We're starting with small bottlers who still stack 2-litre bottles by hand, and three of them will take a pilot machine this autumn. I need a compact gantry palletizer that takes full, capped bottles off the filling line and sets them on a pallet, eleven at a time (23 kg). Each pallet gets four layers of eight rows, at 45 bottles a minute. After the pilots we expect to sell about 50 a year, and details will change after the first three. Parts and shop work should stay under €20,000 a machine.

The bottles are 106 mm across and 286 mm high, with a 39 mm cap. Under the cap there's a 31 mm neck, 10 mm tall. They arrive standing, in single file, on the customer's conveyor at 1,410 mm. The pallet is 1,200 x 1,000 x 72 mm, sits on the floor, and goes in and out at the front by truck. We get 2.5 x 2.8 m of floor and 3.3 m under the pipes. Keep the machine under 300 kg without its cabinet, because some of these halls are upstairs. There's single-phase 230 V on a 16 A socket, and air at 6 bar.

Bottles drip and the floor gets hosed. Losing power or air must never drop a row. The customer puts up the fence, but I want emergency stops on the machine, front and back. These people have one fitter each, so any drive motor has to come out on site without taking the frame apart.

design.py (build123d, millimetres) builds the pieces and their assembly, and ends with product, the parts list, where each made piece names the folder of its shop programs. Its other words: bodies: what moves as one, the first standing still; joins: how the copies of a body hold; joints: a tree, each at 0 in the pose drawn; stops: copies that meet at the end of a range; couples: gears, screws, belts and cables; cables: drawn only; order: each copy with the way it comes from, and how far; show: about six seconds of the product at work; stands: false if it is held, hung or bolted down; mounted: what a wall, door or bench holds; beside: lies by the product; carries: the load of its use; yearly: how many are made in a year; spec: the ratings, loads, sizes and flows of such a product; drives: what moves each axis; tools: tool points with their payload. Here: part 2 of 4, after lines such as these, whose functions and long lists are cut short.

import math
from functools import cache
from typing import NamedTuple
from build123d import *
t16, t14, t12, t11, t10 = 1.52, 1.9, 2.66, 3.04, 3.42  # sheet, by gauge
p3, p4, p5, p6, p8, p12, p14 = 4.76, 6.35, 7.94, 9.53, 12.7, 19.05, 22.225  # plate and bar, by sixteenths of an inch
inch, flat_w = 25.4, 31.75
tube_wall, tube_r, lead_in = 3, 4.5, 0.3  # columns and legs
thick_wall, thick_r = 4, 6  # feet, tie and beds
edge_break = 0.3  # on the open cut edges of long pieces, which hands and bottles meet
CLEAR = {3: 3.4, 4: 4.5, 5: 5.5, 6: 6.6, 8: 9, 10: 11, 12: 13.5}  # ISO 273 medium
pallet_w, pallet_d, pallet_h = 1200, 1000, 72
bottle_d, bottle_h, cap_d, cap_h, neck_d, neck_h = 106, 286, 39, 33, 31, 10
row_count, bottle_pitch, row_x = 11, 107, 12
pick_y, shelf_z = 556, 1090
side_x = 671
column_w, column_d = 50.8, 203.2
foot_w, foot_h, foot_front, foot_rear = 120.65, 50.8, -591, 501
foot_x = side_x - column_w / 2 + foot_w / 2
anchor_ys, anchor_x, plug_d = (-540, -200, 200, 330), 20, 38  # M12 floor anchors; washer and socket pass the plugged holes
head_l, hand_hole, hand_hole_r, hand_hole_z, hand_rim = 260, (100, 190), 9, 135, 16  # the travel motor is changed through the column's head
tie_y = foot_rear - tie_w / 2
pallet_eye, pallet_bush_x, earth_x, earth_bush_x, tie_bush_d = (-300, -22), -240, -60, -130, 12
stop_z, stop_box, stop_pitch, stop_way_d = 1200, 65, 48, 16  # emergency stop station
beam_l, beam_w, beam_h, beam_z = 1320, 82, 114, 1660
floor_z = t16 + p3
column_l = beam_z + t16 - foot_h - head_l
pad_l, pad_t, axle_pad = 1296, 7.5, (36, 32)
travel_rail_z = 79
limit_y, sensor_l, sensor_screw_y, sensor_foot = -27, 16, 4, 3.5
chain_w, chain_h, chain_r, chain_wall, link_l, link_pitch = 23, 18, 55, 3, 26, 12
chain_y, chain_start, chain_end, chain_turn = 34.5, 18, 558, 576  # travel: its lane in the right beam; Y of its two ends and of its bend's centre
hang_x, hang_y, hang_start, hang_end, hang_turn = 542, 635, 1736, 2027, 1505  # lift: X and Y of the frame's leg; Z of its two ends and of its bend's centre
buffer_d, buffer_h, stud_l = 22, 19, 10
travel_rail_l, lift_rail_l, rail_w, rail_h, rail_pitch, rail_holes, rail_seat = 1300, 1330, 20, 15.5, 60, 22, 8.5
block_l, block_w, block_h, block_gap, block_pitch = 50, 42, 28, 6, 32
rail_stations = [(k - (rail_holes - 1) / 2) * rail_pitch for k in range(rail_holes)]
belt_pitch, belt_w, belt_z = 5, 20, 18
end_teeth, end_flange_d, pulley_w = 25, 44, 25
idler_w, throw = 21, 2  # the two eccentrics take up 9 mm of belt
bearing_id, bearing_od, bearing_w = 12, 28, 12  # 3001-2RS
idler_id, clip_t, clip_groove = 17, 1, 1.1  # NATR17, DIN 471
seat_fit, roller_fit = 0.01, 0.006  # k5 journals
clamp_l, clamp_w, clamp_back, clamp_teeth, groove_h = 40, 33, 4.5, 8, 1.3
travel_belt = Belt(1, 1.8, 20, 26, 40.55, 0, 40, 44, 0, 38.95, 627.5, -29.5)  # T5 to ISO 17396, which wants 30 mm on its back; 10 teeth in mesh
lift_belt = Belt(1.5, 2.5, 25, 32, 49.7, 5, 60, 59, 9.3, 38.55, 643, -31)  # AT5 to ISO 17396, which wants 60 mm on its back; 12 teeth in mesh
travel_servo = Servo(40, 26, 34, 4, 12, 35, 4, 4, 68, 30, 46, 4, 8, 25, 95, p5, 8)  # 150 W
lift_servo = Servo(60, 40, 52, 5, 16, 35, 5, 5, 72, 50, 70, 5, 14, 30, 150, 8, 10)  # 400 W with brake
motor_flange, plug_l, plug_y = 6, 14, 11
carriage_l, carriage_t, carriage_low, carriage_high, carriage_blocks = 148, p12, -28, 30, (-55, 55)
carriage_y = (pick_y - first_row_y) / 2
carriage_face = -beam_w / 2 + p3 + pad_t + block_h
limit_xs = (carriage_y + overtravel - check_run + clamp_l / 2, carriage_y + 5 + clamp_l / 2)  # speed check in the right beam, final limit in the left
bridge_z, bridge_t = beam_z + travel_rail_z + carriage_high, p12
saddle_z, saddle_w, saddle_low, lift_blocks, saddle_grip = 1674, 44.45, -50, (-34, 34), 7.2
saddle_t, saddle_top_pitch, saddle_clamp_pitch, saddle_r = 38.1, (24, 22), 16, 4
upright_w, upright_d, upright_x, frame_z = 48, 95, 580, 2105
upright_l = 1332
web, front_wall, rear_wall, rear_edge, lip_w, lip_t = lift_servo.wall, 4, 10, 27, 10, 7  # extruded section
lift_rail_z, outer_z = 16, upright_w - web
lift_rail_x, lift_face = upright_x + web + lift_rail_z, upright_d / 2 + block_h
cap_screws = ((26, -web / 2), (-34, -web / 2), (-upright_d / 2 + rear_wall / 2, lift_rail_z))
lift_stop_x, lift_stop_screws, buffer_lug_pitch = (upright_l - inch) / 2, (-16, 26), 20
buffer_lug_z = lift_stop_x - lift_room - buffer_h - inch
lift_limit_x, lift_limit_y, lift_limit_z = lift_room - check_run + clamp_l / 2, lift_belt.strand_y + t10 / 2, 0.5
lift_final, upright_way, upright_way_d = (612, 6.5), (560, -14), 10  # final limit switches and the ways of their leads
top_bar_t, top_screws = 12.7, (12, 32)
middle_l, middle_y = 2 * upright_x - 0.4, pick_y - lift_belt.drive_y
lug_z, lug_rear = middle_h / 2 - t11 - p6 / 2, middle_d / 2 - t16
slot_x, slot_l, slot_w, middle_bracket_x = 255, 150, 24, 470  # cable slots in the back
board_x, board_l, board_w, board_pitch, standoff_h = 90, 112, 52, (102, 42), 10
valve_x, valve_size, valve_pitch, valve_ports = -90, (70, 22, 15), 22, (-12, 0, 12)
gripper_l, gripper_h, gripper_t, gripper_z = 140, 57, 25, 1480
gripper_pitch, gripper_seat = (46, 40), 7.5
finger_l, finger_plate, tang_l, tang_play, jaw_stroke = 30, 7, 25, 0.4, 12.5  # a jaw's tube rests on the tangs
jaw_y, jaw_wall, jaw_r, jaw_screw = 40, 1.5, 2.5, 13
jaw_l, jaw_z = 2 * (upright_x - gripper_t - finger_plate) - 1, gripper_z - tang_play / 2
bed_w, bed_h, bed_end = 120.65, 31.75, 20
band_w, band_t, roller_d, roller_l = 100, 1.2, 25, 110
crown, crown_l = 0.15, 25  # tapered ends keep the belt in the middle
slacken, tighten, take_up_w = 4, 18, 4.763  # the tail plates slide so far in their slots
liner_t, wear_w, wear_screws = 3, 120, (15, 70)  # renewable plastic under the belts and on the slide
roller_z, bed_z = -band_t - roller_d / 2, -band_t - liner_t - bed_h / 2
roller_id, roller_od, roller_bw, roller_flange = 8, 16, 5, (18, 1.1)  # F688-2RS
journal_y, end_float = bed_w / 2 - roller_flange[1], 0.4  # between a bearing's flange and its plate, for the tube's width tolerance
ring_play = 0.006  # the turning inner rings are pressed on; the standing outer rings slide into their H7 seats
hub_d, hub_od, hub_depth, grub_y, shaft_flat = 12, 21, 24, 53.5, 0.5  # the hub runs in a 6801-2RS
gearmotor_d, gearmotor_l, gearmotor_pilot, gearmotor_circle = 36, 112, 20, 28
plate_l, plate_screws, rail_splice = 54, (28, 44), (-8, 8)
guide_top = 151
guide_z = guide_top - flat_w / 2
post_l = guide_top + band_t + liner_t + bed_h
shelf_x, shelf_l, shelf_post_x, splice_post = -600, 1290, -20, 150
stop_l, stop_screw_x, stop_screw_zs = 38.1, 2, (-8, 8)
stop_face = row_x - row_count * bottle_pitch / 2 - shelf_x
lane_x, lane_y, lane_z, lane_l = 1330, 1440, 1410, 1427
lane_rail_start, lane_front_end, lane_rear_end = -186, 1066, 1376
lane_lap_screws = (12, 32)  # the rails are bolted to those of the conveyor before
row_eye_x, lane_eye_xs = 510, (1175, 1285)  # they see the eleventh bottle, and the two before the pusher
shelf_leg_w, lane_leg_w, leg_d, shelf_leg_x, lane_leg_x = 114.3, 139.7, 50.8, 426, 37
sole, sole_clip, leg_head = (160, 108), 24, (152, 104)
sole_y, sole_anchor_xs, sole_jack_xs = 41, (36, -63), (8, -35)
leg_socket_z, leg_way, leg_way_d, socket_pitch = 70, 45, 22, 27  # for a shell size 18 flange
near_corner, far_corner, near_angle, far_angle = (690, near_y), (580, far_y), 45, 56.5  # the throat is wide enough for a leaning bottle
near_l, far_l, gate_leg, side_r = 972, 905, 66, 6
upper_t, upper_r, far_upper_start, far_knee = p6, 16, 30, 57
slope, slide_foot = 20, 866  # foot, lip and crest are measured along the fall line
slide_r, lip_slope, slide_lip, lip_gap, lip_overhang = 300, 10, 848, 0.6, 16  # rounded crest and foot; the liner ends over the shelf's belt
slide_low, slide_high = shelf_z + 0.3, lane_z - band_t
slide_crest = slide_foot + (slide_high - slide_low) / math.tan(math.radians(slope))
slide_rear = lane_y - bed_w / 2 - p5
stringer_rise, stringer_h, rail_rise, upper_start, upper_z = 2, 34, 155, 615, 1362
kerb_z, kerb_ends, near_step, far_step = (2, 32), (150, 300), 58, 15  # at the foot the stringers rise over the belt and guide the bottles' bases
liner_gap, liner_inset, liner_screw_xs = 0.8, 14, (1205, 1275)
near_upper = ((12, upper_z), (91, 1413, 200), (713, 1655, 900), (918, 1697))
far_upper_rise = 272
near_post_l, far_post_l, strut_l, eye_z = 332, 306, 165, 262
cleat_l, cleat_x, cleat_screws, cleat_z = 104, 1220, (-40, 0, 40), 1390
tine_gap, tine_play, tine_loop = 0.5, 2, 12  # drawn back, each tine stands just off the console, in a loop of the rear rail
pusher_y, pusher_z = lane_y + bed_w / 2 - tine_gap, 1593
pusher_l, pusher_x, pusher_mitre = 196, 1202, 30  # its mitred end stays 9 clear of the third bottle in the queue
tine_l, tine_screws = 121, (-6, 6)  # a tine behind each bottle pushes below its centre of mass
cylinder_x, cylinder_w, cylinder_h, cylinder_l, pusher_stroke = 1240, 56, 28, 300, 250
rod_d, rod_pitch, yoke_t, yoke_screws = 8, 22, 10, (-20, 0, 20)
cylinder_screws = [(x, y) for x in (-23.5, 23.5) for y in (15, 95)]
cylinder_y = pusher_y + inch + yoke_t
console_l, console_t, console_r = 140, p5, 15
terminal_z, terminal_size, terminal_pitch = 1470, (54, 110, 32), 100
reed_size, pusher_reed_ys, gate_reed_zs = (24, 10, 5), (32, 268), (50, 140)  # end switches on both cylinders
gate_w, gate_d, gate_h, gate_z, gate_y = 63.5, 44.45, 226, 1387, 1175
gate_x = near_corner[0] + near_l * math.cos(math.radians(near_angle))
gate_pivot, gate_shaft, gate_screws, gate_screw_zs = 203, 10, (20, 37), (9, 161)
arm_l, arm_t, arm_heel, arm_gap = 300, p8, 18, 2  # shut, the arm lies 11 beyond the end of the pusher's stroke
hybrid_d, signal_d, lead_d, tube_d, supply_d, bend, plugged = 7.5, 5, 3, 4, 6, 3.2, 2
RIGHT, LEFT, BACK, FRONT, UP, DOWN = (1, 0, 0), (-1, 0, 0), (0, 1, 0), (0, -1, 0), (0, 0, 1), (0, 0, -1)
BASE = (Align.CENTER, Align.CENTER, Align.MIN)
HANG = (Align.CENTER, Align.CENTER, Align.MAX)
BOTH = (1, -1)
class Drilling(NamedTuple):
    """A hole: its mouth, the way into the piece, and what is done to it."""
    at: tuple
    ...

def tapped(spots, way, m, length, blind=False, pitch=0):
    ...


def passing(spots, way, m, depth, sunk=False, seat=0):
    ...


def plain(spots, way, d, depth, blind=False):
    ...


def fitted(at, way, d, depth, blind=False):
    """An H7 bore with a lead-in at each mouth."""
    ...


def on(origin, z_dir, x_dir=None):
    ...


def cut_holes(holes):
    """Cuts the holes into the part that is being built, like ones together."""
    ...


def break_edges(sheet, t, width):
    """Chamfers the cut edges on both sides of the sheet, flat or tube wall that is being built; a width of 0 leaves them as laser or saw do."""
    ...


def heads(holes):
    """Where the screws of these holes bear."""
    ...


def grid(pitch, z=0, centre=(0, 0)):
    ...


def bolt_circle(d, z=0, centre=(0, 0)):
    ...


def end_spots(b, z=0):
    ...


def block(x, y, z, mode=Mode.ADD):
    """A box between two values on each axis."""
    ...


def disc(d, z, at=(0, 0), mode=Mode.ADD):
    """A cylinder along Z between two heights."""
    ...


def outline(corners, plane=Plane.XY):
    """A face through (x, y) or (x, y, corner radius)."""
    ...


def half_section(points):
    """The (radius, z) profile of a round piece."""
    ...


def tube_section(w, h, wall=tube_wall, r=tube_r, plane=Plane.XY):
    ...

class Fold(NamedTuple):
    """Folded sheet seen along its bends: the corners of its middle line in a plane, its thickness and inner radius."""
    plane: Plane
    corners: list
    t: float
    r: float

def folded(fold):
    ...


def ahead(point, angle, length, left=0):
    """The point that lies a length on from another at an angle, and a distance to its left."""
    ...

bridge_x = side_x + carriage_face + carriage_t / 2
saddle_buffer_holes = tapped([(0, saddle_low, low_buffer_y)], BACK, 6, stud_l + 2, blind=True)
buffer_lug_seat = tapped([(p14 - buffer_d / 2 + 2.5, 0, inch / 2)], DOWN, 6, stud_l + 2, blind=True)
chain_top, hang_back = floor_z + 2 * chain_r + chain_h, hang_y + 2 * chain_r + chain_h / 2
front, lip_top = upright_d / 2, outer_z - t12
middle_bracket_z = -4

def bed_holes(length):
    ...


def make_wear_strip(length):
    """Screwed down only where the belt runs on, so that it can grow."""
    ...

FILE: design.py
def make_lane_wear_strip():
    return make_wear_strip(lane_l)


shelf_bed_holes = bed_holes(shelf_l)
lane_bed_holes = bed_holes(lane_l) + tapped([(lane_x - cleat_x - x, bed_w / 2, cleat_z - lane_z) for x in cleat_screws], FRONT, 4, thick_wall)


def make_bed(length, holes, broken):
    """The belt slides on its wear strip and comes back inside it."""
    with BuildPart() as bed:
        extrude(tube_section(bed_w, bed_h, thick_wall, thick_r, Plane((bed_end, 0, bed_z), BACK, RIGHT)), length - 2 * bed_end)
        break_edges(bed, thick_wall, broken)
        cut_holes(holes)
    return bed.part


def make_shelf_bed(broken=edge_break):
    return make_bed(shelf_l, shelf_bed_holes, broken)


def make_lane_bed(broken=edge_break):
    return make_bed(lane_l, lane_bed_holes, broken)


leg_length = lambda top: top - band_t - liner_t - bed_h - p4 - p6


def leg_holes(top):
    return (plain([(0, leg_d / 2, z) for z in (leg_socket_z, leg_length(top) - leg_way)], FRONT, leg_way_d, tube_wall)
            + tapped([(x, leg_d / 2, z) for x, z, _ in grid((socket_pitch,) * 2, 0, (0, leg_socket_z))], FRONT, 3, tube_wall))


lane_leg_holes = (leg_holes(lane_z) + plain([(0, leg_d / 2, stop_z - p6)], FRONT, stop_way_d, tube_wall)
                  + tapped([(s * stop_pitch / 2, leg_d / 2, stop_z - p6 - s * stop_pitch / 2) for s in BOTH], FRONT, 3, tube_wall))


def make_leg(width, top, holes):
    """Its wide side lies along the bed, whose overhang it carries."""
    with BuildPart() as leg:
        extrude(tube_section(width, leg_d), leg_length(top))
        cut_holes(holes)
    return leg.part


def make_shelf_leg():
    return make_leg(shelf_leg_w, shelf_z, leg_holes(shelf_z))


def make_lane_leg():
    return make_leg(lane_leg_w, lane_z, lane_leg_holes)


sole_spots = lambda xs, z: [(s * x, s * sole_y, z) for x in xs for s in BOTH]
sole_jack_holes = tapped(sole_spots(sole_jack_xs, p6), DOWN, 10, p6)


def make_leg_sole():
    x, y = sole[0] / 2, sole[1] / 2
    with BuildPart() as plate:
        with BuildSketch():
            add(outline([(s * u, s * v, 8) for s in BOTH for u, v in ((x, -y), (x, y - sole_clip), (x - sole_clip, y))]))
            Circle(6, mode=Mode.SUBTRACT)  # drain
        extrude(amount=p6)
        cut_holes(passing(sole_spots(sole_anchor_xs, p6), DOWN, 10, p6) + sole_jack_holes)  # M10 floor anchors and levelling screws
    return plate.part


def make_leg_head():
    with BuildPart() as plate:
        with BuildSketch():
            RectangleRounded(*leg_head, 6)
        extrude(amount=p4)
    return plate.part


# Roller plates: X from the roller's axis toward the bed, Y from the belt's top.
plate_low, plate_top, post_half = -band_t - liner_t - bed_h, -band_t, flat_w / 2
plate_holes = passing([(x, bed_z, p5 / 2) for x in plate_screws] + [(stop_screw_x, guide_z + z, p5 / 2) for z in stop_screw_zs], DOWN, 4, p5)
tail_slots = [(plate_screws[0] - slacken, plate_screws[1] + tighten, bed_z)]
plate_seat = fitted((0, roller_z, p5 / 2), DOWN, roller_od, p5)  # H7 for an F688 bearing
gearmotor_holes = passing(bolt_circle(gearmotor_circle, p5 / 2, (0, roller_z)), DOWN, 3, p5)
motor_plate_holes = fitted((0, roller_z, p5 / 2), DOWN, hub_od, p5) + gearmotor_holes  # H7 for a 6801 bearing; the gearmotor is centred by its shaft and gives only torque
head_outline = [(-post_half, plate_low, 2), (plate_l, plate_low, 2), (plate_l, plate_top, 2), (post_half, plate_top, 4), (post_half, guide_top, 2), (-post_half, guide_top, 2)]


def make_roller_plate(corners, holes, slots=()):
    with BuildPart() as plate:
        with BuildSketch():
            add(outline(corners))
            for start, end, y in slots:
                with Locations(((start + end) / 2, y)):
                    SlotCenterToCenter(end - start, take_up_w, mode=Mode.SUBTRACT)
        extrude(amount=p5 / 2, both=True)
        cut_holes(holes)
    return plate.part


def make_head_plate():
    return make_roller_plate(head_outline, plate_holes + plate_seat)


def make_motor_plate():
    return make_roller_plate(head_outline, plate_holes + motor_plate_holes)


def make_tail_plate():
    end = plate_l + tighten
    return make_roller_plate([(-post_half, plate_low, 2), (end, plate_low, 2), (end, plate_top, 2), (-post_half, plate_top, 2)], plate_seat, tail_slots)


journal_r = (roller_id + roller_fit) / 2
barrel_end, end_r = (roller_d / 2, roller_l / 2 - crown_l), roller_d / 2 - crown
journal_profile = [barrel_end, (end_r, roller_l / 2 - 0.5), (end_r - 0.5, roller_l / 2), (5, roller_l / 2), (5, journal_y - end_float), (journal_r, journal_y - end_float),
                   (journal_r, journal_y + roller_bw + 0.5), (journal_r - 0.5, journal_y + roller_bw + 1)]
hub_r, hub_y = (hub_d + roller_fit) / 2, bed_w / 2 - end_float
hub_profile = [barrel_end, (end_r, roller_l / 2 + 1.5), (end_r - 0.5, roller_l / 2 + 2), (7, roller_l / 2 + 2), (7, hub_y), (hub_r, hub_y),
               (hub_r, hub_y + roller_bw), (hub_r - 0.5, hub_y + roller_bw + 0.5)]
hub_holes = fitted((0, 0, -hub_profile[-1][1]), UP, roller_id, hub_depth, blind=True) + plain([(0, 0, -hub_profile[-1][1])], UP, roller_id - 0.2, hub_depth + 1, blind=True)
grub_holes = tapped([(roller_d / 2, 0, -grub_y)], LEFT, 4, roller_d / 2 - 2)


def make_roller(other_end, holes):
    with BuildPart() as roller:
        points = [(r, -z) for r, z in other_end[::-1]] + journal_profile
        revolve(half_section([(0, points[0][1]), *points, (0, points[-1][1])]), Axis.Z)
        cut_holes(holes)
    return roller.part


def make_head_roller():
    return make_roller(hub_profile, hub_holes + grub_holes)


def make_tail_roller():
    return make_roller(journal_profile, [])


def make_flat(length, holes=(), broken=0):
    """A post, from Z = 0 up, with its inner face at Y = 0."""
    with BuildPart() as post:
        block((-post_half, post_half), (0, p5), (0, length))
        break_edges(post, p5, broken)
        cut_holes(holes)
    return post.part


eye_holes = tapped([(0, p5, eye_z)], FRONT, 8, p5, pitch=1)
kerb_screw_z = sum(kerb_z) / 2
splice_holes = passing([(x, p5, z - plate_low) for x in rail_splice for z in (kerb_screw_z, guide_z)], FRONT, 4, p5, sunk=True)  # flush: the lift chain passes here


def make_splice_post():
    """Joins the shelf's bed and rails to the slide."""
    return make_flat(post_l, splice_holes)


def make_post():
    return make_flat(post_l)


def make_near_post(broken=edge_break):
    return make_flat(near_post_l, broken=broken)


def make_far_post(broken=edge_break):
    return make_flat(far_post_l, broken=broken)


def make_eye_post(broken=edge_break):
    return make_flat(far_post_l, eye_holes, broken)


def make_rail_strut():
    return make_flat(strut_l)


# Straight rails: X as the conveyor's, Y from their middle.
shelf_joint = shelf_l - splice_post
rail_stop_holes = passing([(stop_screw_x, z, p3 / 2) for z in stop_screw_zs], DOWN, 4, p3)
row_eye_holes = tapped([(row_eye_x - shelf_x, 0, p3 / 2)], DOWN, 8, p3, pitch=1)
lane_eye_holes = tapped([(lane_x - x, 0, p3 / 2) for x in lane_eye_xs], DOWN, 8, p3, pitch=1)
shelf_rail_holes = tapped([(shelf_joint + rail_splice[0], 0, p3 / 2)], DOWN, 4, p3) + row_eye_holes
lane_lap_holes = passing([(lane_x - lane_rail_start - x, 0, p3 / 2) for x in lane_lap_screws], DOWN, 5, p3)


def dip(x, half, top, floor, r):
    """The corners of a U in a rail's edge."""
    return [(x - half, top, 2), (x - half, floor, r), (x + half, floor, r), (x + half, top, 2)]


def make_guide(start, end, holes, broken=0, lower=(), upper=()):
    with BuildPart() as rail:
        extrude(outline([(start, -post_half, 2), *lower, (end, -post_half, 2), (end, post_half, 2), *upper[::-1], (start, post_half, 2)]), p3 / 2, both=True)
        break_edges(rail, p3, broken)
        cut_holes(holes)
    return rail.part


def make_shelf_rail(broken=edge_break):
    return make_guide(-post_half, shelf_joint - 0.3, rail_stop_holes + shelf_rail_holes, broken)


def make_lane_front_rail(broken=edge_break):
    return make_guide(lane_x - lane_front_end, lane_x - lane_rail_start, lane_lap_holes, broken)


def make_lane_rear_rail(broken=edge_break):
    """It loops under the pusher's tines, so that the queue passes them without a step"""
    half, floor = inch / 2 + tine_play, pusher_z + inch / 2 - tine_l - tine_play - lane_z - guide_z
    upper = [corner for x in waiting_xs for corner in dip(lane_x - x, half, post_half, floor, 4)]
    lower = [corner for x in waiting_xs for corner in dip(lane_x - x, half + tine_loop, -post_half, floor - tine_loop, tine_loop)]
    return make_guide(lane_x - lane_rear_end, lane_x - lane_rail_start, rail_stop_holes + lane_lap_holes + lane_eye_holes, broken, lower, upper)


def make_stop_shim():
    return make_guide(-post_half, post_half, rail_stop_holes)


stop_half = bed_w / 2 - p3
end_stop_holes = [h for s in BOTH for h in tapped([(stop_screw_x, s * stop_half, z) for z in stop_screw_zs], (0, -s, 0), 4, 14, blind=True)]


def make_end_stop():
    with BuildPart() as stop:
        block((stop_face - stop_l, stop_face), (-stop_half, stop_half), (-post_half, post_half))
        cut_holes(end_stop_holes)
    return stop.part


# ================================================================ slide, drawn in the machine's X, Y and Z
class Side(NamedTuple):
    """One side of the slide: the corner of its outer face, its heading and length, and the way to its inside."""
    corner: tuple
    angle: float
    length: float
    inward: int


near_side, far_side = Side(near_corner, near_angle, near_l, 1), Side(far_corner, far_angle, far_l, -1)
fall_plane = Plane((0, 0, 0), x_dir=(*ahead((0, 0), near_angle, 1), 0), z_dir=(*ahead((0, 0), near_angle, 0, -1), 0))


def slide_height(point):
    run = Vector(*point).dot(fall_plane.x_dir)
    return slide_low + (min(max(run, slide_foot), slide_crest) - slide_foot) * math.tan(math.radians(slope))


def side_height(side, s):
    return slide_height(ahead(side.corner, side.angle, s))


def side_line(side, inset, start, length, leg=0):
    """A line inside the side's outer face, from X = start round its corner; leg adds a last run along +Y."""
    mitre = lambda turn: inset * side.inward * math.tan(math.radians(turn) / 2)
    y = side.corner[1] + inset * side.inward
    points = [(start, y), (side.corner[0] - mitre(side.angle), y), ahead(side.corner, side.angle, length - mitre(90 - side.angle) * bool(leg), inset * side.inward)]
    return points + [(points[-1][0], points[-1][1] + leg)] * bool(leg)


def side_fold(side, start, length, leg=0, t=p3, r=side_r):
    return Fold(Plane.XY, side_line(side, t / 2, start, length, leg), t, r)


def side_plane(side):
    """The side's outer face: X from its corner, Y from the floor."""
    return Plane((*side.corner, 0), x_dir=(*ahead((0, 0), side.angle, 1), 0), z_dir=(*ahead((0, 0), side.angle, 0, -1), 0))


def lowered(edge, height):
    return [(s, z - height, *r) for s, z, *r in edge]


def make_side_strip(side, fold, top, bottom, broken, holes=()):
    """A strip on edge whose top and bottom run through (distance from the corner, z, radius if any), and are level before and after."""
    top, bottom = ([(-200, edge[0][1]), *edge, (side.length + 200, edge[-1][1])] for edge in (top, bottom))
    with BuildPart() as strip:
        extrude(folded(fold), 2 * lane_z, dir=UP)
        extrude(outline(bottom + top[::-1], side_plane(side)), 200, both=True, mode=Mode.INTERSECT)
        break_edges(strip, fold.t, broken)
        cut_holes(holes)
    return strip.part


splice_x = shelf_x + shelf_joint
slide_start = splice_x - post_half
near_foot = slide_foot - Vector(*near_corner).dot(fall_plane.x_dir)
near_crest = near_foot + slide_crest - slide_foot
near_stringer_fold, far_stringer_fold = side_fold(near_side, slide_start, near_l, gate_leg), side_fold(far_side, slide_start, far_l)
near_rail_fold, far_rail_fold = side_fold(near_side, splice_x + 0.3, near_l, gate_leg), side_fold(far_side, splice_x + 0.3, far_l)
near_upper_fold = side_fold(near_side, upper_start, near_upper[-1][0], 0, upper_t, upper_r)
gate_low_holes, gate_high_holes = (plain([(gate_x - p3, gate_y + y, gate_z + z) for y in gate_screws], RIGHT, 6, p3) for z in gate_screw_zs)  # wide for M5: the two strips are welded
over_slide = lambda side, rise, *stations: [(s, side_height(side, s) + rise) for s in stations]


def stringer_holes(side):
    return tapped([(splice_x + x, side.corner[1], shelf_z + kerb_screw_z) for x in rail_splice], (0, side.inward, 0), 4, p3)


def slide_rail_holes(side):
    return tapped([(splice_x + rail_splice[1], side.corner[1], shelf_z + guide_z)], (0, side.inward, 0), 4, p3)


def make_near_stringer(broken=edge_break):
    top = [(near_foot, shelf_z + kerb_z[1]), *over_slide(near_side, kerb_z[1], kerb_ends[0]), *over_slide(near_side, stringer_rise, kerb_ends[1], near_crest)]
    bottom = [(near_step, shelf_z + kerb_z[0]), *over_slide(near_side, stringer_rise - stringer_h, near_step, near_crest)]
    return make_side_strip(near_side, near_stringer_fold, top, bottom, broken, stringer_holes(near_side) + gate_low_holes)


def make_far_stringer(broken=edge_break):
    top = [(2 * far_knee, shelf_z + kerb_z[1]), *over_slide(far_side, stringer_rise, far_l)]
    bottom = [(far_step, shelf_z + kerb_z[0]), *over_slide(far_side, stringer_rise - stringer_h, far_step, far_l)]
    return make_side_strip(far_side, far_stringer_fold, top, bottom, broken, stringer_holes(far_side))


def make_near_rail(broken=edge_break):
    top = [(12, shelf_z + guide_top), (near_crest, slide_high + rail_rise)]
    return make_side_strip(near_side, near_rail_fold, top, lowered(top, flat_w), broken, slide_rail_holes(near_side) + gate_high_holes)


def make_far_rail(broken=edge_break):
    top = [(far_knee, shelf_z + guide_top), *over_slide(far_side, rail_rise, far_l)]
    return make_side_strip(far_side, far_rail_fold, top, lowered(top, flat_w), broken, slide_rail_holes(far_side))


def make_near_top_rail(broken=edge_break):
    return make_side_strip(near_side, near_upper_fold, near_upper, lowered(near_upper, inch), broken)


def make_far_top_rail(broken=edge_break):
    """Flat, in the far side's plane; it begins clear of the open jaws."""
    top = [(far_upper_start, upper_z), (far_knee, upper_z), *over_slide(far_side, far_upper_rise, far_l)]
    with BuildPart() as rail:
        extrude(outline(lowered(top, inch) + top[::-1]), upper_t)
        break_edges(rail, upper_t, broken)
    return rail.part


lip_z, lip_rise, slide_rise = shelf_z + lip_gap + liner_t, math.tan(math.radians(lip_slope)), math.tan(math.radians(slope))
slide_knee = (lip_z - slide_low + slide_foot * slide_rise - slide_lip * lip_rise) / (slide_rise - lip_rise)


def slide_layer(depth, t, start):
    """A sheet whose top lies so far under the sliding face, and begins so far up from the lip."""
    under = lambda point, before, after: ahead(point, (before + after) / 2, 0, -(depth + t / 2) / math.cos(math.radians(after - before) / 2))
    return Fold(fall_plane, [under(ahead((slide_lip, lip_z), lip_slope, start), lip_slope, lip_slope), under((slide_knee, lip_z + (slide_knee - slide_lip) * lip_rise), lip_slope, slope),
                             under((slide_crest, slide_high), slope, 0), under((slide_crest + 300, slide_high), 0, 0)], t, slide_r - t / 2)


liner_fold, slide_fold = slide_layer(0, liner_t, 0), slide_layer(liner_t, t14, lip_overhang)
liner_spots = lambda z: [(x, slide_rear - liner_inset, z) for x in liner_screw_xs]
liner_holes = passing(liner_spots(slide_high), DOWN, 3, liner_t, sunk=True)
slide_holes = tapped(liner_spots(slide_high - liner_t), DOWN, 3, t14)


def make_slide_layer(fold, inset, rear, holes, broken=0):
    near, far = side_line(near_side, inset, slide_start, near_l, 1), side_line(far_side, inset, slide_start, far_l)
    far_end = (far[1][0] + (rear - far[1][1]) / math.tan(math.radians(far_angle)), rear)
    with BuildPart() as layer:
        extrude(folded(fold), 600, both=True)
        extrude(outline([near[1], (*near[2], side_r + 1), (near[2][0], rear, 10), (*far_end, 10), far[1]]), 2 * lane_z, mode=Mode.INTERSECT)
        break_edges(layer, fold.t, broken)
        cut_holes(holes)
    return layer.part


def make_slide(broken=edge_break):
    return make_slide_layer(slide_fold, p3, slide_rear, slide_holes, broken)


def make_slide_liner():
    """Screwed down only where the bottles come on, so that it can grow; it lies between the stringers.
    PET slides on it with a friction of 0.1 to 0.16."""
    return make_slide_layer(liner_fold, p3 + liner_gap, slide_rear - liner_gap, liner_holes)


cleat_holes = passing([(x, 0, cleat_z - slide_high) for x in cleat_screws], BACK, 4, p5)


def make_cleat():
    with BuildPart() as cleat:
        block((-cleat_l / 2, cleat_l / 2), (0, p5), (-inch, 0))
        cut_holes(cleat_holes)
    return cleat.part


# ================================================================ pusher and gate
console_top = pusher_z - cylinder_h / 2 - lane_z
console_fold = Fold(Plane.YZ, [(console_t / 2, plate_low + thick_r), (console_t / 2, console_top - console_t / 2), (console_l, console_top - console_t / 2)], console_t, console_r)
console_y = lane_y + bed_w / 2
console_holes = (tapped([(x, cylinder_y + y - console_y, console_top) for x, y in cylinder_screws], DOWN, 4, console_t)
                 + tapped([(0, console_t, terminal_z - lane_z + s * terminal_pitch / 2) for s in BOTH], FRONT, 4, console_t))


def make_pusher_console():
    with BuildPart() as console:
        extrude(folded(console_fold), cylinder_w / 2 + 1, both=True)
        cut_holes(console_holes)
    return console.part


pusher_holes = passing([(cylinder_x - pusher_x + x, -inch / 2, 0) for x in yoke_screws], BACK, 4, inch, sunk=True)
waiting_xs = [lane_x - stop_face - (k + 0.5) * bottle_pitch for k in (0, 1)]
pusher_tine_holes = tapped([(x - pusher_x, -inch / 2, z) for x in waiting_xs for z in tine_screws], BACK, 4, 9, blind=True)
tine_holes = passing([(0, y, p3) for y in tine_screws], DOWN, 4, p3, sunk=True)


def make_pusher_bar():
    with BuildPart() as bar:
        half, cut = pusher_l / 2, inch * math.tan(math.radians(pusher_mitre))
        extrude(outline([(cut - half, -inch / 2), (half, -inch / 2), (half, inch / 2), (-half, inch / 2)]), inch / 2, both=True)
        cut_holes(pusher_holes + pusher_tine_holes)
    return bar.part


def make_pusher_tine():
    with BuildPart() as tine:
        with BuildSketch():
            with Locations((0, (inch - tine_l) / 2)):
                RectangleRounded(inch, tine_l, 3)
        extrude(amount=p3)
        cut_holes(tine_holes)
    return tine.part


gate_arm_holes = fitted((0, -arm_t / 2, 0), BACK, gate_shaft, arm_t) + tapped([(0, 0, -arm_heel)], UP, 5, arm_heel - 3)


def make_gate_arm():
    with BuildPart() as arm:
        block((-inch / 2, inch / 2), (-arm_t / 2, arm_t / 2), (-arm_heel, arm_l - arm_heel))
        cut_holes(gate_arm_holes)
    return arm.part


# ================================================================ bought parts, all but the goods
@cache
def make_screw(standard, m, length):
    tip = [(0, -length), (m / 2 - 0.4, -length), (m / 2, 0.4 - length)]
    if standard == "ISO4762":
        r = {3: 2.75, 4: 3.5, 5: 4.25, 6: 5}[m]
        head, top = [(m / 2, 0), (r, 0), (r, 0.9 * m), (r - 0.08 * m, m)], m
    elif standard == "ISO7380":
        r, top = {3: 2.85, 4: 3.8, 5: 4.75, 6: 5.25, 8: 7}[m], 0.55 * m
        head = [(m / 2, 0), (r, 0), (r, 0.08 * m), (0.9 * r, 0.22 * m), (0.4 * m, top)]
    elif standard == "ISO10642":
        head, top = [(m / 2, -0.62 * m), (1.12 * m, 0)], 0
    else:
        head, top = [(m / 2, 0)], 0
    with BuildPart() as screw:
        revolve(half_section([*tip, *head, (0, top)]), Axis.Z)
        with BuildSketch(Plane.XY.offset(top)):
            RegularPolygon({"ISO4017": 0.75, "ISO4762": 0.4, "ISO4026": 0.25}.get(standard, 0.31) * m, 6, major_radius=False)
        if standard == "ISO4017":
            extrude(amount=0.625 * m)
        else:
            extrude(amount=-0.4 * m, mode=Mode.SUBTRACT)
    return screw.part


def make_ring(inside, outside, z):
    with BuildPart() as ring:
        disc(outside, z)
        disc(inside, z, mode=Mode.SUBTRACT)
    return ring.part


def make_circlip(inside, outside, z):
    with BuildPart() as clip:
        add(make_ring(inside, outside, z))
        block((0, outside), (-1, 1), z, Mode.SUBTRACT)
    return clip.part


def make_nut(m, flats, height):
    with BuildPart() as nut:
        with BuildSketch():
            RegularPolygon(flats / 2, 6, major_radius=False)
            Circle(m / 2, mode=Mode.SUBTRACT)
        extrude(amount=height)
    return nut.part


def make_clinch_stud():
    with BuildPart() as pin:
        disc(3, (0, 6))
    return pin.part


def rail_section(play):
    side = [(rail_w / 2 + play, 0), (rail_w / 2 + play, 5), (rail_w / 2 - 2 + play, 7), (rail_w / 2 - 2 + play, 9.5 - play),
            (rail_w / 2 + play, 11.5 - play), (rail_w / 2 + play, rail_h - 1.5 + play), (rail_w / 2 - 1.5 + play, rail_h + play)]
    return outline(side + [(-y, z) for y, z in side[::-1]], Plane.YZ)


rail_screw_holes = passing([(x, 0, rail_h) for x in rail_stations], DOWN, 5, rail_h, seat=rail_seat)
block_holes = tapped([(0, s * block_pitch / 2, block_h) for s in BOTH], DOWN, 5, 7.5, blind=True)


def make_profile_rail(length):
    with BuildPart() as rail:
        extrude(rail_section(0), length / 2, both=True)
        cut_holes(rail_screw_holes)
    return rail.part


def make_guide_block():
    with BuildPart() as runner:
        block((-14.5, 14.5), (-block_w / 2, block_w / 2), (block_gap, block_h))
        block((-block_l / 2, block_l / 2), (0.5 - block_w / 2, block_w / 2 - 0.5), (block_gap, block_h - 0.6))  # end caps with wipers
        extrude(rail_section(0.03), block_l, both=True, mode=Mode.SUBTRACT)
        cut_holes(block_holes)
    return runner.part


adapter_l, spigot_h, carrier_z = 24, 3, (-24, -12)
gearbox_holes = lambda s: (tapped(bolt_circle(s.circle), DOWN, s.screw, 9, blind=True)
                           + tapped(bolt_circle(s.motor_circle, -s.gear_l), UP, s.motor_screw, 11, blind=True))
output_holes = lambda s: tapped([(0, 0, s.shaft_l)], DOWN, s.end_screw, 12, blind=True)
collar_at = lambda s, y: (s.motor_shaft / 2 + 3.5, y, 12 - s.gear_l)
collar_holes = lambda s: [Drilling(collar_at(s, 15), FRONT, CLEAR[3], 15, seat=(6, 12))]
collar_threads = lambda s: tapped([collar_at(s, -0.6)], FRONT, 3, 8)
motor_holes = lambda s: passing(bolt_circle(s.motor_circle, -motor_flange), UP, s.motor_screw, motor_flange)


def make_gearbox(s):
    """Z = 0 is the output face."""
    with BuildPart() as gearbox:
        disc(s.frame, (adapter_l - s.gear_l, 0))
        disc(s.pilot - 0.02, (0, spigot_h))
        with BuildSketch(Plane.XY.offset(-s.gear_l)):
            RectangleRounded(s.frame, s.frame, 3)
        extrude(amount=adapter_l)
        disc(s.shaft + 3.06, (carrier_z[1], spigot_h), mode=Mode.SUBTRACT)
        disc(s.frame - 14, (carrier_z[0] - 0.05, carrier_z[1] + 0.05), mode=Mode.SUBTRACT)
        disc(8.06, (-s.gear_l, carrier_z[0]), mode=Mode.SUBTRACT)
        disc(s.motor_shaft + 18, (-s.gear_l, s.motor_shaft_l + 4.05 - s.gear_l), mode=Mode.SUBTRACT)
        disc(s.motor_pilot, (-s.gear_l, spigot_h + 0.5 - s.gear_l), mode=Mode.SUBTRACT)
        cut_holes(gearbox_holes(s) + plain([collar_at(s, s.frame / 2)], FRONT, 7, s.frame / 2))  # key way to the collar's screw
    return gearbox.part


def make_gearbox_output(s):
    with BuildPart() as shaft:
        disc(s.frame - 15, carrier_z)
        disc(s.shaft + 3, (carrier_z[1], spigot_h + 1))
        disc(s.shaft, (0, s.shaft_l))
        block((0, s.shaft / 2 + 0.4 * s.key), (-s.key / 2, s.key / 2), (spigot_h + 3, s.shaft_l - 2))  # DIN 6885 key
        cut_holes(output_holes(s))
    return shaft.part


def make_gearbox_input(s):
    """Its slit collar grips the motor's shaft."""
    with BuildPart() as sun:
        disc(s.motor_shaft + 16, (spigot_h + 2 - s.gear_l, s.motor_shaft_l + 4 - s.gear_l))
        disc(8, (s.motor_shaft_l - s.gear_l, carrier_z[0] - 0.5))
        disc(s.motor_shaft, (-s.gear_l, s.motor_shaft_l + 0.5 - s.gear_l), mode=Mode.SUBTRACT)
        block((0, s.frame), (-0.6, 0.6), (-s.gear_l, s.motor_shaft_l - s.gear_l), Mode.SUBTRACT)
        cut_holes(collar_holes(s) + collar_threads(s))
    return sun.part

def make_motor(s):
    """Z = 0 is the flange; behind it lie stator, brake where there is one, encoder and plug."""
    encoder, relief = 22, s.frame / 2 - s.motor_circle / math.sqrt(8) + 0.5 * s.motor_screw + 2.5
    with BuildPart() as motor:
        with BuildSketch():
            RectangleRounded(s.frame, s.frame, 3)
        extrude(amount=-motor_flange)
        with BuildSketch():
            Rectangle(s.frame, s.frame)
            with Locations(*grid((s.frame, s.frame))):
                RectangleRounded(2 * relief, 2 * relief, 3, mode=Mode.SUBTRACT)
        extrude(amount=encoder - s.motor_l)
        disc(s.frame - 2, (-s.motor_l, encoder - s.motor_l))
        with Locations(*bolt_circle(s.motor_circle, -motor_flange)):
            Cylinder(0.5 * s.motor_screw + 2.5, s.motor_l, align=HANG, mode=Mode.SUBTRACT)
        disc(14, (-s.motor_l - plug_l, -s.motor_l), (0, plug_y))
        disc(hybrid_d, (-s.motor_l - plug_l, plugged - s.motor_l - plug_l), (0, plug_y), Mode.SUBTRACT)
        disc(s.motor_pilot - 0.02, (0, spigot_h))
        disc(s.motor_shaft + 0.06, (encoder + 4 - s.motor_l, spigot_h), mode=Mode.SUBTRACT)
        disc(s.frame / 2 + 1, (-s.motor_l / 2 - 12.05, -11.95), mode=Mode.SUBTRACT)
        cut_holes(motor_holes(s))
    return motor.part


def make_rotor(s):
    with BuildPart() as rotor:
        disc(s.motor_shaft, (27 - s.motor_l, s.motor_shaft_l))
        disc(s.frame / 2, (-s.motor_l / 2 - 12, -12))
    return rotor.part


pulley_low, pulley_high = belt_z - pulley_w / 2, belt_z + pulley_w / 2
washer_seat = lambda s: s.shaft_l - s.wall + 0.5


def toothed(b, teeth, d):
    """A pulley's rim."""
    floor, mouth = b.tooth_tip / 2 + 0.1, b.tooth_tip / 2 + 0.1 + groove_h * math.tan(math.radians(b.flank))
    with BuildSketch() as rim:
        Circle(d / 2)
        with PolarLocations(d / 2, teeth):
            Polygon((-1.1, -floor), (0.2, -mouth), (0.2, mouth), (-1.1, floor), align=None, mode=Mode.SUBTRACT)
    return rim.sketch


def make_drive_pulley(s, b):
    with BuildPart() as pulley:
        extrude(Pos(0, 0, pulley_low) * toothed(b, b.drive_teeth, b.drive_d), pulley_w)
        disc(s.shaft + 10, (spigot_h + 1 - s.wall, pulley_low))
        disc(s.shaft + 0.02, (-s.wall, pulley_high), mode=Mode.SUBTRACT)
        block((0, s.shaft / 2 + 0.4 * s.key + 0.2), (-s.key / 2 - 0.01, s.key / 2 + 0.01), (-s.wall, pulley_high), Mode.SUBTRACT)
        disc(s.shaft + 8, (washer_seat(s), pulley_high), mode=Mode.SUBTRACT)
    return pulley.part


bearing_z = (belt_z - bearing_w / 2, belt_z + bearing_w / 2)
idler_z = (belt_z - idler_w / 2, belt_z + idler_w / 2)


def make_end_pulley(b):
    with BuildPart() as pulley:
        extrude(Pos(0, 0, pulley_low) * toothed(b, end_teeth, b.end_d), pulley_w)
        disc(end_flange_d, (pulley_low, pulley_low + 1.5))
        disc(end_flange_d, (pulley_high - 1.5, pulley_high))
        disc(bearing_od - 4, (pulley_low, pulley_high), mode=Mode.SUBTRACT)
        disc(bearing_od - seat_fit, (bearing_z[0], pulley_high), mode=Mode.SUBTRACT)
        disc(29.4, (bearing_z[1], bearing_z[1] + 1.3), mode=Mode.SUBTRACT)  # DIN 472 groove
    return pulley.part


def make_idler_inner():
    with BuildPart() as ring:
        disc(30, idler_z)
        disc(30, (idler_z[0] + 1.5, idler_z[1] - 1.5), mode=Mode.SUBTRACT)
        disc(24, idler_z)
        disc(idler_id, idler_z, mode=Mode.SUBTRACT)
    return ring.part


def make_idler_outer(b):
    with BuildPart() as ring:
        disc(b.idler_d, (idler_z[0] + 0.5, idler_z[1] - 0.5))
        disc(30.4, idler_z, mode=Mode.SUBTRACT)
        disc(31, (idler_z[0] + 1.55, idler_z[1] - 1.55))
        disc(24.06, idler_z, mode=Mode.SUBTRACT)
    return ring.part


def wrapped(wheels):
    """The face inside a band that runs anticlockwise round (centre, radius) wheels; a negative radius is passed on its other side."""
    spans = []
    for (a, ra), (b, rb) in zip(wheels, wheels[1:] + wheels[:1]):
        heading = math.degrees(math.atan2(b[1] - a[1], b[0] - a[0]) - math.asin((rb - ra) / math.dist(a, b)))
        spans.append((ahead(a, heading, 0, -ra), ahead(b, heading, 0, -rb), ahead((0, 0), heading, 1)))
    with BuildSketch() as sketch:
        with BuildLine():
            for (start, end, way), following in zip(spans, spans[1:] + spans[:1]):
                Line(start, end)
                TangentArc(end, following[0], tangent=way)
        make_face()
    return sketch.sketch


def make_timing_belt(b):
    """The belt's back; its teeth lie in the grooves of pulleys and clamp"""
    end, idler = (lambda s: ((s * b.end_x, b.end_y), b.end_d / 2)), (lambda s: ((s * b.idler_x, b.idler_y), -b.idler_d / 2 - b.back))
    wheels = [end(1), idler(1), ((0, b.drive_y), b.drive_d / 2), idler(-1), end(-1)]
    with BuildPart() as belt:
        extrude(wrapped([(centre, r + b.back) for centre, r in wheels]), belt_w / 2, both=True)
        extrude(wrapped(wheels), belt_w, both=True, mode=Mode.SUBTRACT)
    return belt.part


def make_band(length):
    with BuildPart() as band:
        with BuildSketch(Plane.XZ):
            with Locations((length / 2, roller_z)):
                SlotCenterToCenter(length, roller_d + 2 * band_t)
                SlotCenterToCenter(length, roller_d, mode=Mode.SUBTRACT)
        extrude(amount=band_w / 2, both=True)
    return band.part


def make_roller_bearing():
    with BuildPart() as ring:
        disc(roller_od - ring_play, (0, roller_bw - roller_flange[1]))
        disc(roller_flange[0], (-roller_flange[1], 0))
        disc(10.7, (-roller_bw, roller_bw), mode=Mode.SUBTRACT)
    return ring.part


gearmotor_threads = tapped(bolt_circle(gearmotor_circle), DOWN, 3, 6, blind=True)
gearmotor_y, gearmotor_shaft, gland_l = bed_w / 2 + p5, 26, 8


def make_gearmotor():
    with BuildPart() as motor:
        disc(gearmotor_d, (-40, 0))
        disc(gearmotor_d - 1, (-gearmotor_l, -40))
        disc(9, (-gearmotor_l - gland_l, -gearmotor_l))
        disc(signal_d, (-gearmotor_l - gland_l, plugged - gearmotor_l - gland_l), mode=Mode.SUBTRACT)
        disc(gearmotor_pilot - 0.03, (0, 2))
        disc(roller_id + 0.04, (-10, 2), mode=Mode.SUBTRACT)
        disc(20.5, (-16.05, -9.95), mode=Mode.SUBTRACT)
        cut_holes(gearmotor_threads)
    return motor.part


def make_gearmotor_shaft():
    with BuildPart() as shaft:
        disc(20, (-16, -10))
        disc(roller_id - 0.02, (-10, gearmotor_shaft))
        block((roller_id / 2 - shaft_flat, roller_id), (-roller_id, roller_id), (8, gearmotor_shaft), Mode.SUBTRACT)
    return shaft.part


def make_buffer():
    with BuildPart() as buffer:
        disc(buffer_d, (0, buffer_h))
        fillet(buffer.edges().filter_by(GeomType.CIRCLE), 3)
        disc(6, (-stud_l, 0))
    return buffer.part


link_threads = tapped([(0, 0, s * link_pitch / 2) for s in BOTH], FRONT, 3, chain_wall)


def make_chain_link():
    """An energy chain's end link: Z along the chain, with the face that is screwed down at Y = 0."""
    with BuildPart() as link:
        with BuildSketch():
            RectangleRounded(chain_w, chain_h, 1.5, align=(Align.CENTER, Align.MAX))
            with Locations((0, -chain_wall)):
                Rectangle(chain_w - 2 * chain_wall, chain_h - 1.5 * chain_wall, align=(Align.CENTER, Align.MAX), mode=Mode.SUBTRACT)
        extrude(amount=link_l / 2, both=True)
        cut_holes(link_threads)
    return link.part


# Gripper: X along its stroke, Y up, Z from the face that it is screwed to.
gripper_holes = passing(grid(gripper_pitch, gripper_t), DOWN, 5, gripper_t, seat=gripper_seat)
finger_x, tang_z, tang_w = (jaw_y - finger_l / 2, jaw_y + finger_l / 2), gripper_t + finger_plate, inch - 2 * jaw_wall - tang_play
finger_holes = tapped([(jaw_y, tang_w / 2, upright_x - jaw_l / 2 + jaw_screw)], FRONT, 5, tang_w)
gripper_port = (62, gripper_h / 2 + 2, 12)


def make_gripper_body():
    far = finger_x[1] + jaw_stroke + 0.05
    with BuildPart() as body:
        Box(gripper_l, gripper_h, gripper_t, align=BASE)
        chamfer(body.edges().filter_by(Axis.Z), 1)
        block((-far, far), (-6.55, 6.55), (7.95, 14.05), Mode.SUBTRACT)
        for s in BOTH:
            block((s * (finger_x[0] - 0.05), s * far), (-10.03, 10.03), (13.97, 21.03), Mode.SUBTRACT)
            block((s * (finger_x[0] - 0.05), s * far), (-6.05, 6.05), (21, gripper_t), Mode.SUBTRACT)
            with Locations(on((s * gripper_port[0], *gripper_port[1:]), BACK)):
                Cylinder(5, 2, align=HANG)
        cut_holes(gripper_holes)
    return body.part


def make_gripper_finger():
    with BuildPart() as finger:
        block((3 - finger_x[0], finger_x[1]), (0.02, 6.5), (8, 14))  # rack
        block(finger_x, (-10, 10), (14, 21))
        block(finger_x, (-6, 6), (21, tang_z))
        block(finger_x, (-13, 13), (gripper_t + 0.05, tang_z))
        with BuildSketch(Plane.XY.offset(tang_z)):
            with Locations((jaw_y, 0)):
                RectangleRounded(tang_w, tang_w, 1.5)
        extrude(amount=tang_l)
        chamfer(finger.faces().sort_by(Axis.Z)[-1].edges(), 0.8)
        cut_holes(finger_holes)
    return finger.part


# Pusher cylinder: Y runs back from its front face.
cylinder_holes = passing([(x, y, cylinder_h / 2) for x, y in cylinder_screws], DOWN, 4, cylinder_h)
yoke_holes = tapped([(x, -yoke_t, 0) for x in yoke_screws], BACK, 4, yoke_t)
cylinder_threads = tapped([(0, y, cylinder_h / 2) for y in pusher_reed_ys], DOWN, 3, 6, blind=True)
piston_y = (22 + pusher_stroke, 35 + pusher_stroke)


def twin(d, y, mode=Mode.ADD):
    with Locations(*[on((s * rod_pitch / 2, sum(y) / 2, 0), BACK) for s in BOTH]):
        Cylinder(d / 2, y[1] - y[0], mode=mode)


def make_pusher_cylinder():
    with BuildPart() as body:
        block((-cylinder_w / 2, cylinder_w / 2), (0.05, cylinder_l), (-cylinder_h / 2, cylinder_h / 2))
        chamfer(body.edges().filter_by(Axis.Y), 1)
        twin(rod_d + 0.06, (0, piston_y[0]), Mode.SUBTRACT)
        twin(16.06, (piston_y[0] - pusher_stroke - 0.05, piston_y[1] + 0.05), Mode.SUBTRACT)
        cut_holes(cylinder_holes + cylinder_threads)
    return body.part


def make_pusher_rods():
    with BuildPart() as rods:
        block((-cylinder_w / 2, cylinder_w / 2), (-yoke_t, 0), (-inch / 2, inch / 2))
        twin(rod_d, (0, piston_y[0]))
        twin(16, piston_y)
        cut_holes(yoke_holes)
    return rods.part


gate_reed_holes = tapped([(0, gate_d / 2, z) for z in gate_reed_zs], FRONT, 3, 6, blind=True)
gate_threads = gate_reed_holes + tapped([(-gate_w / 2, y - gate_d / 2, z) for y in gate_screws for z in gate_screw_zs], RIGHT, 5, 9, blind=True)


def make_gate_cylinder():
    with BuildPart() as body:
        Box(gate_w, gate_d, gate_h, align=BASE)
        chamfer(body.edges(), 1)
        with Locations(on((0, 0, gate_pivot), BACK)):
            Cylinder(gate_shaft / 2 + 0.02, gate_d, align=BASE, mode=Mode.SUBTRACT)
            Cylinder(14.2, 20.1, mode=Mode.SUBTRACT)
        cut_holes(gate_threads)
    return body.part


def make_gate_shaft():
    end = gate_d / 2 + arm_gap + arm_t
    with BuildPart() as shaft:
        with Locations(on((0, 0, 0), BACK)):
            Cylinder(14, 20)
            Cylinder(gate_shaft / 2 - 0.01, end, align=BASE)
        block((-gate_shaft, gate_shaft), (end - arm_t + 1, end), (-gate_shaft, shaft_flat - gate_shaft / 2), Mode.SUBTRACT)
    return shaft.part


reed_holes = passing([(0, 0, reed_size[2])], DOWN, 3, reed_size[2])


def make_cylinder_switch():
    with BuildPart() as switch:
        Box(*reed_size, align=BASE)
        cut_holes(reed_holes)
    return switch.part


valve_threads = tapped([(s * valve_pitch / 2, 0, 0) for s in BOTH], UP, 3, 6, blind=True)


def make_valve():
    with BuildPart() as valve:
        Box(*valve_size, align=BASE)
        for x in valve_ports:  # push-in fittings
            disc(9, (valve_size[2], valve_size[2] + 6), (x, 0))
        cut_holes(valve_threads)
    return valve.part


terminal_ports = ((16, 9), (4, 14), (-5, 28), (-17, 28))
terminal_holes = passing([(0, s * terminal_pitch / 2, 6) for s in BOTH], DOWN, 4, 6)


def make_valve_terminal():
    """Dump valve, pusher valve and gate valve side by side; the sensors plug into its back."""
    with BuildPart() as terminal:
        Box(terminal_size[0], terminal_size[1], 6, align=BASE)
        with GridLocations(terminal_size[0] / 3, 1, 3, 1):
            Box(terminal_size[0] / 3 - 0.6, terminal_pitch - 12, terminal_size[2], align=BASE)
        cut_holes(terminal_holes + plain([(x, 6 - terminal_pitch / 2, z) for x, z in terminal_ports], BACK, signal_d, plugged))
    return terminal.part


barrel_l = 30


def make_barrel_sensor():
    """M8 x 1, looking along +Z from Z = 0."""
    with BuildPart() as sensor:
        disc(8, (4 - barrel_l, 0))
        disc(5.5, (-barrel_l, 4 - barrel_l))
    return sensor.part


sensor_holes = passing([(0, sensor_screw_y, sensor_foot)], DOWN, 4, sensor_foot)


def make_flat_sensor():
    with BuildPart() as switch:
        block((-sensor_l / 2, sensor_l / 2), (limit_y - 4, limit_y + 4), (0, 8))
        block((-6, 6), (limit_y, 10), (0, sensor_foot))
        cut_holes(sensor_holes)
    return switch.part


stop_box_h = 45
stop_box_holes = passing([(s * stop_pitch / 2, s * stop_pitch / 2, stop_box_h) for s in BOTH], DOWN, 3, stop_box_h, seat=stop_box_h - 6)


def make_stop_station():
    with BuildPart() as station:
        with BuildSketch():
            RectangleRounded(stop_box, stop_box, 5)
        extrude(amount=stop_box_h)
        disc(24, (stop_box_h, stop_box_h + 12))
        disc(40, (stop_box_h + 12, stop_box_h + 26))
        fillet(station.edges().sort_by(Axis.Z)[-1], 6)
        disc(stop_way_d + 5, (0, 2), mode=Mode.SUBTRACT)  # cable entry
        cut_holes(stop_box_holes)
    return station.part


socket_holes = passing(grid((socket_pitch,) * 2, 4), DOWN, 3, 4)


def make_socket():
    with BuildPart() as socket:
        with BuildSketch():
            RectangleRounded(socket_pitch + 8, socket_pitch + 8, 3)
        extrude(amount=4)
        disc(26, (4, 22))
        disc(21, (10, 22), mode=Mode.SUBTRACT)
        with PolarLocations(5, 6):  # contact chambers
            Cylinder(1.5, 10, align=BASE, mode=Mode.SUBTRACT)
        cut_holes(socket_holes)
    return socket.part


def make_earth_lug():
    with BuildPart() as lug:
        disc(10, (0, 0.8))
        block((-16, 0), (-2.5, 2.5), (0, 0.8))
        block((-16, -8), (-2.5, 2.5), (0, 4.5))
        disc(4.3, (0, 0.8), mode=Mode.SUBTRACT)
    return lug.part


def make_hole_plug():
    with BuildPart() as plug:
        r = plug_d / 2
        revolve(half_section([(0, 0), (r - 1.2, 0), (r - 1.2, -7), (r - 0.3, -7), (r + 0.3, -thick_wall - 0.6), (r, -thick_wall), (r, 0), (r + 1.5, 0), (r + 1.5, 0.8), (0, 0.8)]), Axis.Z)
    return plug.part


def make_cable_bush(d, wall=tube_wall):
    with BuildPart() as bush:
        r = d / 2
        revolve(half_section([(r - 1.5, -wall - 3), (r - 0.3, -wall - 3), (r + 0.3, -wall - 0.6), (r, -wall), (r, 0), (r + 1.5, 0), (r + 1.5, 1.2), (r - 1.5, 1.2)]), Axis.Z)
    return bush.part


def make_slot_grommet():
    with BuildPart() as grommet:
        for grow, z in ((4, (-t16 - 1, -t16)), (0, (-t16, 0)), (4, (0, 1))):
            with BuildSketch(Plane.XY.offset(z[0])):
                SlotOverall(slot_l + grow, slot_w + grow)
                SlotOverall(slot_l - 3, slot_w - 3, mode=Mode.SUBTRACT)
            extrude(amount=z[1] - z[0])
    return grommet.part


def make_bottle():
    """2 litres, full and capped."""
    r, neck = bottle_d / 2, bottle_h - cap_h
    with BuildPart() as bottle:
        with BuildSketch(Plane.XZ):
            with BuildLine():
                Line((0, 0), (r - 10, 0))
                TangentArc((r - 10, 0), (r - 3, 6), tangent=(1, 0))
                TangentArc((r, 60), (r - 3, 6), tangent=(0, -1))
                Line((r, 60), (r, 175))
                Spline((r, 175), (r - 7, 207), (r - 22, 229), (neck_d / 2, neck - neck_h), tangents=((0, 1), (-1, 1)))
                Polyline((neck_d / 2, neck - neck_h), (neck_d / 2, neck), (cap_d / 2, neck), (cap_d / 2, bottle_h - 3))
                TangentArc((cap_d / 2, bottle_h - 3), (cap_d / 2 - 3, bottle_h), tangent=(0, 1))
                Polyline((cap_d / 2 - 3, bottle_h), (0, bottle_h), (0, 0))
            make_face()
        revolve(axis=Axis.Z)
    return bottle.part


def make_pallet():
    with BuildPart() as pallet:
        Box(pallet_w, pallet_d, pallet_h, align=BASE)
        chamfer(pallet.edges(), 2)
    return pallet.part


# ================================================================ places: right before left, shelf before lane
FLIP = Rot(180, 0, 0)
feet = [Pos(s * foot_x, 0, 0) for s in BOTH]
tie_place = Pos(0, tie_y, foot_h / 2)
pallet_eye_place = tie_place * Pos(*pallet_eye, foot_h / 2)
column_heads = [Pos(s * side_x, 0, foot_h + column_l) for s in BOTH]
hand_covers = [head * on((-column_w / 2, 0, hand_hole_z), LEFT, FRONT) for head in column_heads]
beams = [Pos(s * side_x, 0, beam_z) * Rot(0, 0, -90 * s) for s in BOTH]
frame_place, middle_place = Pos(0, pick_y, frame_z), Pos(0, middle_y, frame_z)
uprights = [frame_place * on((s * (upright_x + web), 0, 0), (s, 0, 0), (0, 0, s)) for s in BOTH]
travel_loops = [beam * Pos(0, 0, floor_z + p5) for beam in beams]
loops, servos, belts = travel_loops + uprights, [travel_servo] * 2 + [lift_servo] * 2, [travel_belt] * 2 + [lift_belt] * 2
hubs = [loop * Pos(0, b.drive_y, 0) * Rot(0, 0, turn) for loop, b, turn in zip(loops, belts, (180, 0, 180, 180))]  # the collars' screws face the hand holes and the middle bar's open back
gearboxes = [hub * Pos(0, 0, -s.wall) for hub, s in zip(hubs, servos)]
motors = [place * Pos(0, 0, -s.gear_l) * Rot(0, 0, turn) for place, s, turn in zip(gearboxes, servos, (0, 0, 180, 180))]  # the lift motors' plugs lie to the front, so that their cables have room to bend
end_axles = [loop * Pos(at) for loop, b in zip(loops, belts) for at in end_spots(b)]
idler_axles = [loop * Pos(s * b.idler_x, b.idler_y, 0) * Rot(0, 0, 90 - 90 * s) for loop, b in zip(loops, belts) for s in BOTH]
rail_pads = [beam * on((0, p3 - beam_w / 2, travel_rail_z), BACK, RIGHT) for beam in beams]
rails = [pad * Pos(0, 0, pad_t) for pad in rail_pads] + [place * on((0, -front, lift_rail_z), FRONT, RIGHT) for place in uprights]
carried = [-s * carriage_y for s in BOTH] + [s * (saddle_z - frame_z) for s in BOTH]
runners = [rail * Pos(x + offset, 0, 0) for rail, x, offsets in zip(rails, carried, [carriage_blocks] * 2 + [lift_blocks] * 2) for offset in offsets]
clamps = [loop * on((x, b.strand_y, belt_z), BACK, LEFT) for loop, b, x in zip(loops, belts, carried)]
clamp_plates = [clamp * FLIP for clamp in clamps]
carriage_plates = [beam * on((x, carriage_face, travel_rail_z), BACK, LEFT) for beam, x in zip(beams, carried)]
bridges = [Pos(s * bridge_x, carriage_y, bridge_z + bridge_t / 2) * Rot(0, 90 - 90 * s, 0) for s in BOTH]
on_bridges = lambda holes: [Pos(s * (bridge_x + h.at[0]), carriage_y + h.at[1], bridge_z + bridge_t) for s in BOTH for h in holes]
saddles = [on((s * lift_rail_x, pick_y + lift_face, saddle_z), BACK, LEFT) for s in BOTH]
facing_in = lambda x, y, z: [on((s * x, y, z), (0, 0, -s), (-s, 0, 0)) for s in BOTH]
buffer_lugs = [on((s * (lift_rail_x - saddle_w / 2), pick_y + lift_face + saddle_t / 2, saddle_z + buffer_lug_z), UP, (-s, 0, 0)) for s in BOTH]
lift_stops = facing_in(upright_x, pick_y, frame_z + lift_stop_x)
lift_buffers = [place for lug, saddle in zip(buffer_lugs, saddles) for place in (lug * heads(buffer_lug_seat)[0], saddle * heads(saddle_buffer_holes)[0])]
caps_at = lambda end, t: [place * on((s * end * (upright_l + t) / 2, 0, 0), RIGHT, BACK) for place, s in zip(uprights, BOTH)]
on_caps = lambda end, t: [place * on((s * end * (upright_l / 2 + t), y, z), (s * end, 0, 0)) for place, s in zip(uprights, BOTH) for y, z in cap_screws]
top_bar_place = frame_place * Pos(0, top_bar_t / 2 - front, (upright_l - inch) / 2)
back_cover = middle_place * on((0, lug_rear, 0), FRONT, RIGHT)
board_place = back_cover * Pos(board_x, 0, standoff_h - t16)
bracket_place = back_cover * on((middle_bracket_x, middle_bracket_z, -t16), RIGHT, FRONT)
chain_x = side_x + chain_y
links = [on((chain_x, chain_start - link_l / 2, beam_z + floor_z), BACK, RIGHT), on((chain_x, chain_end - link_l / 2, beam_z + chain_top), FRONT, RIGHT),
         Pos(hang_x, hang_back, hang_start + link_l / 2), on((hang_x, hang_y - chain_h / 2, hang_end + link_l / 2), UP, LEFT)]
frame_bracket_place = links[3] * Rot(0, -90, 0)
grippers = [on((s * upright_x, pick_y, gripper_z), (-s, 0, 0), (0, -s, 0)) for s in BOTH]
jaw_bars = [Pos(0, pick_y - s * jaw_y, jaw_z) for s in BOTH]
travel_limits = [beam * Pos(s * x, 0, floor_z) for beam, x in zip(beams, limit_xs) for s in BOTH]
lift_limits = [uprights[0] * Pos(s * lift_limit_x, lift_limit_y, lift_limit_z) for s in BOTH]
lift_finals = [uprights[0] * Pos(s * lift_final[0], lift_final[1], 0) for s in BOTH]
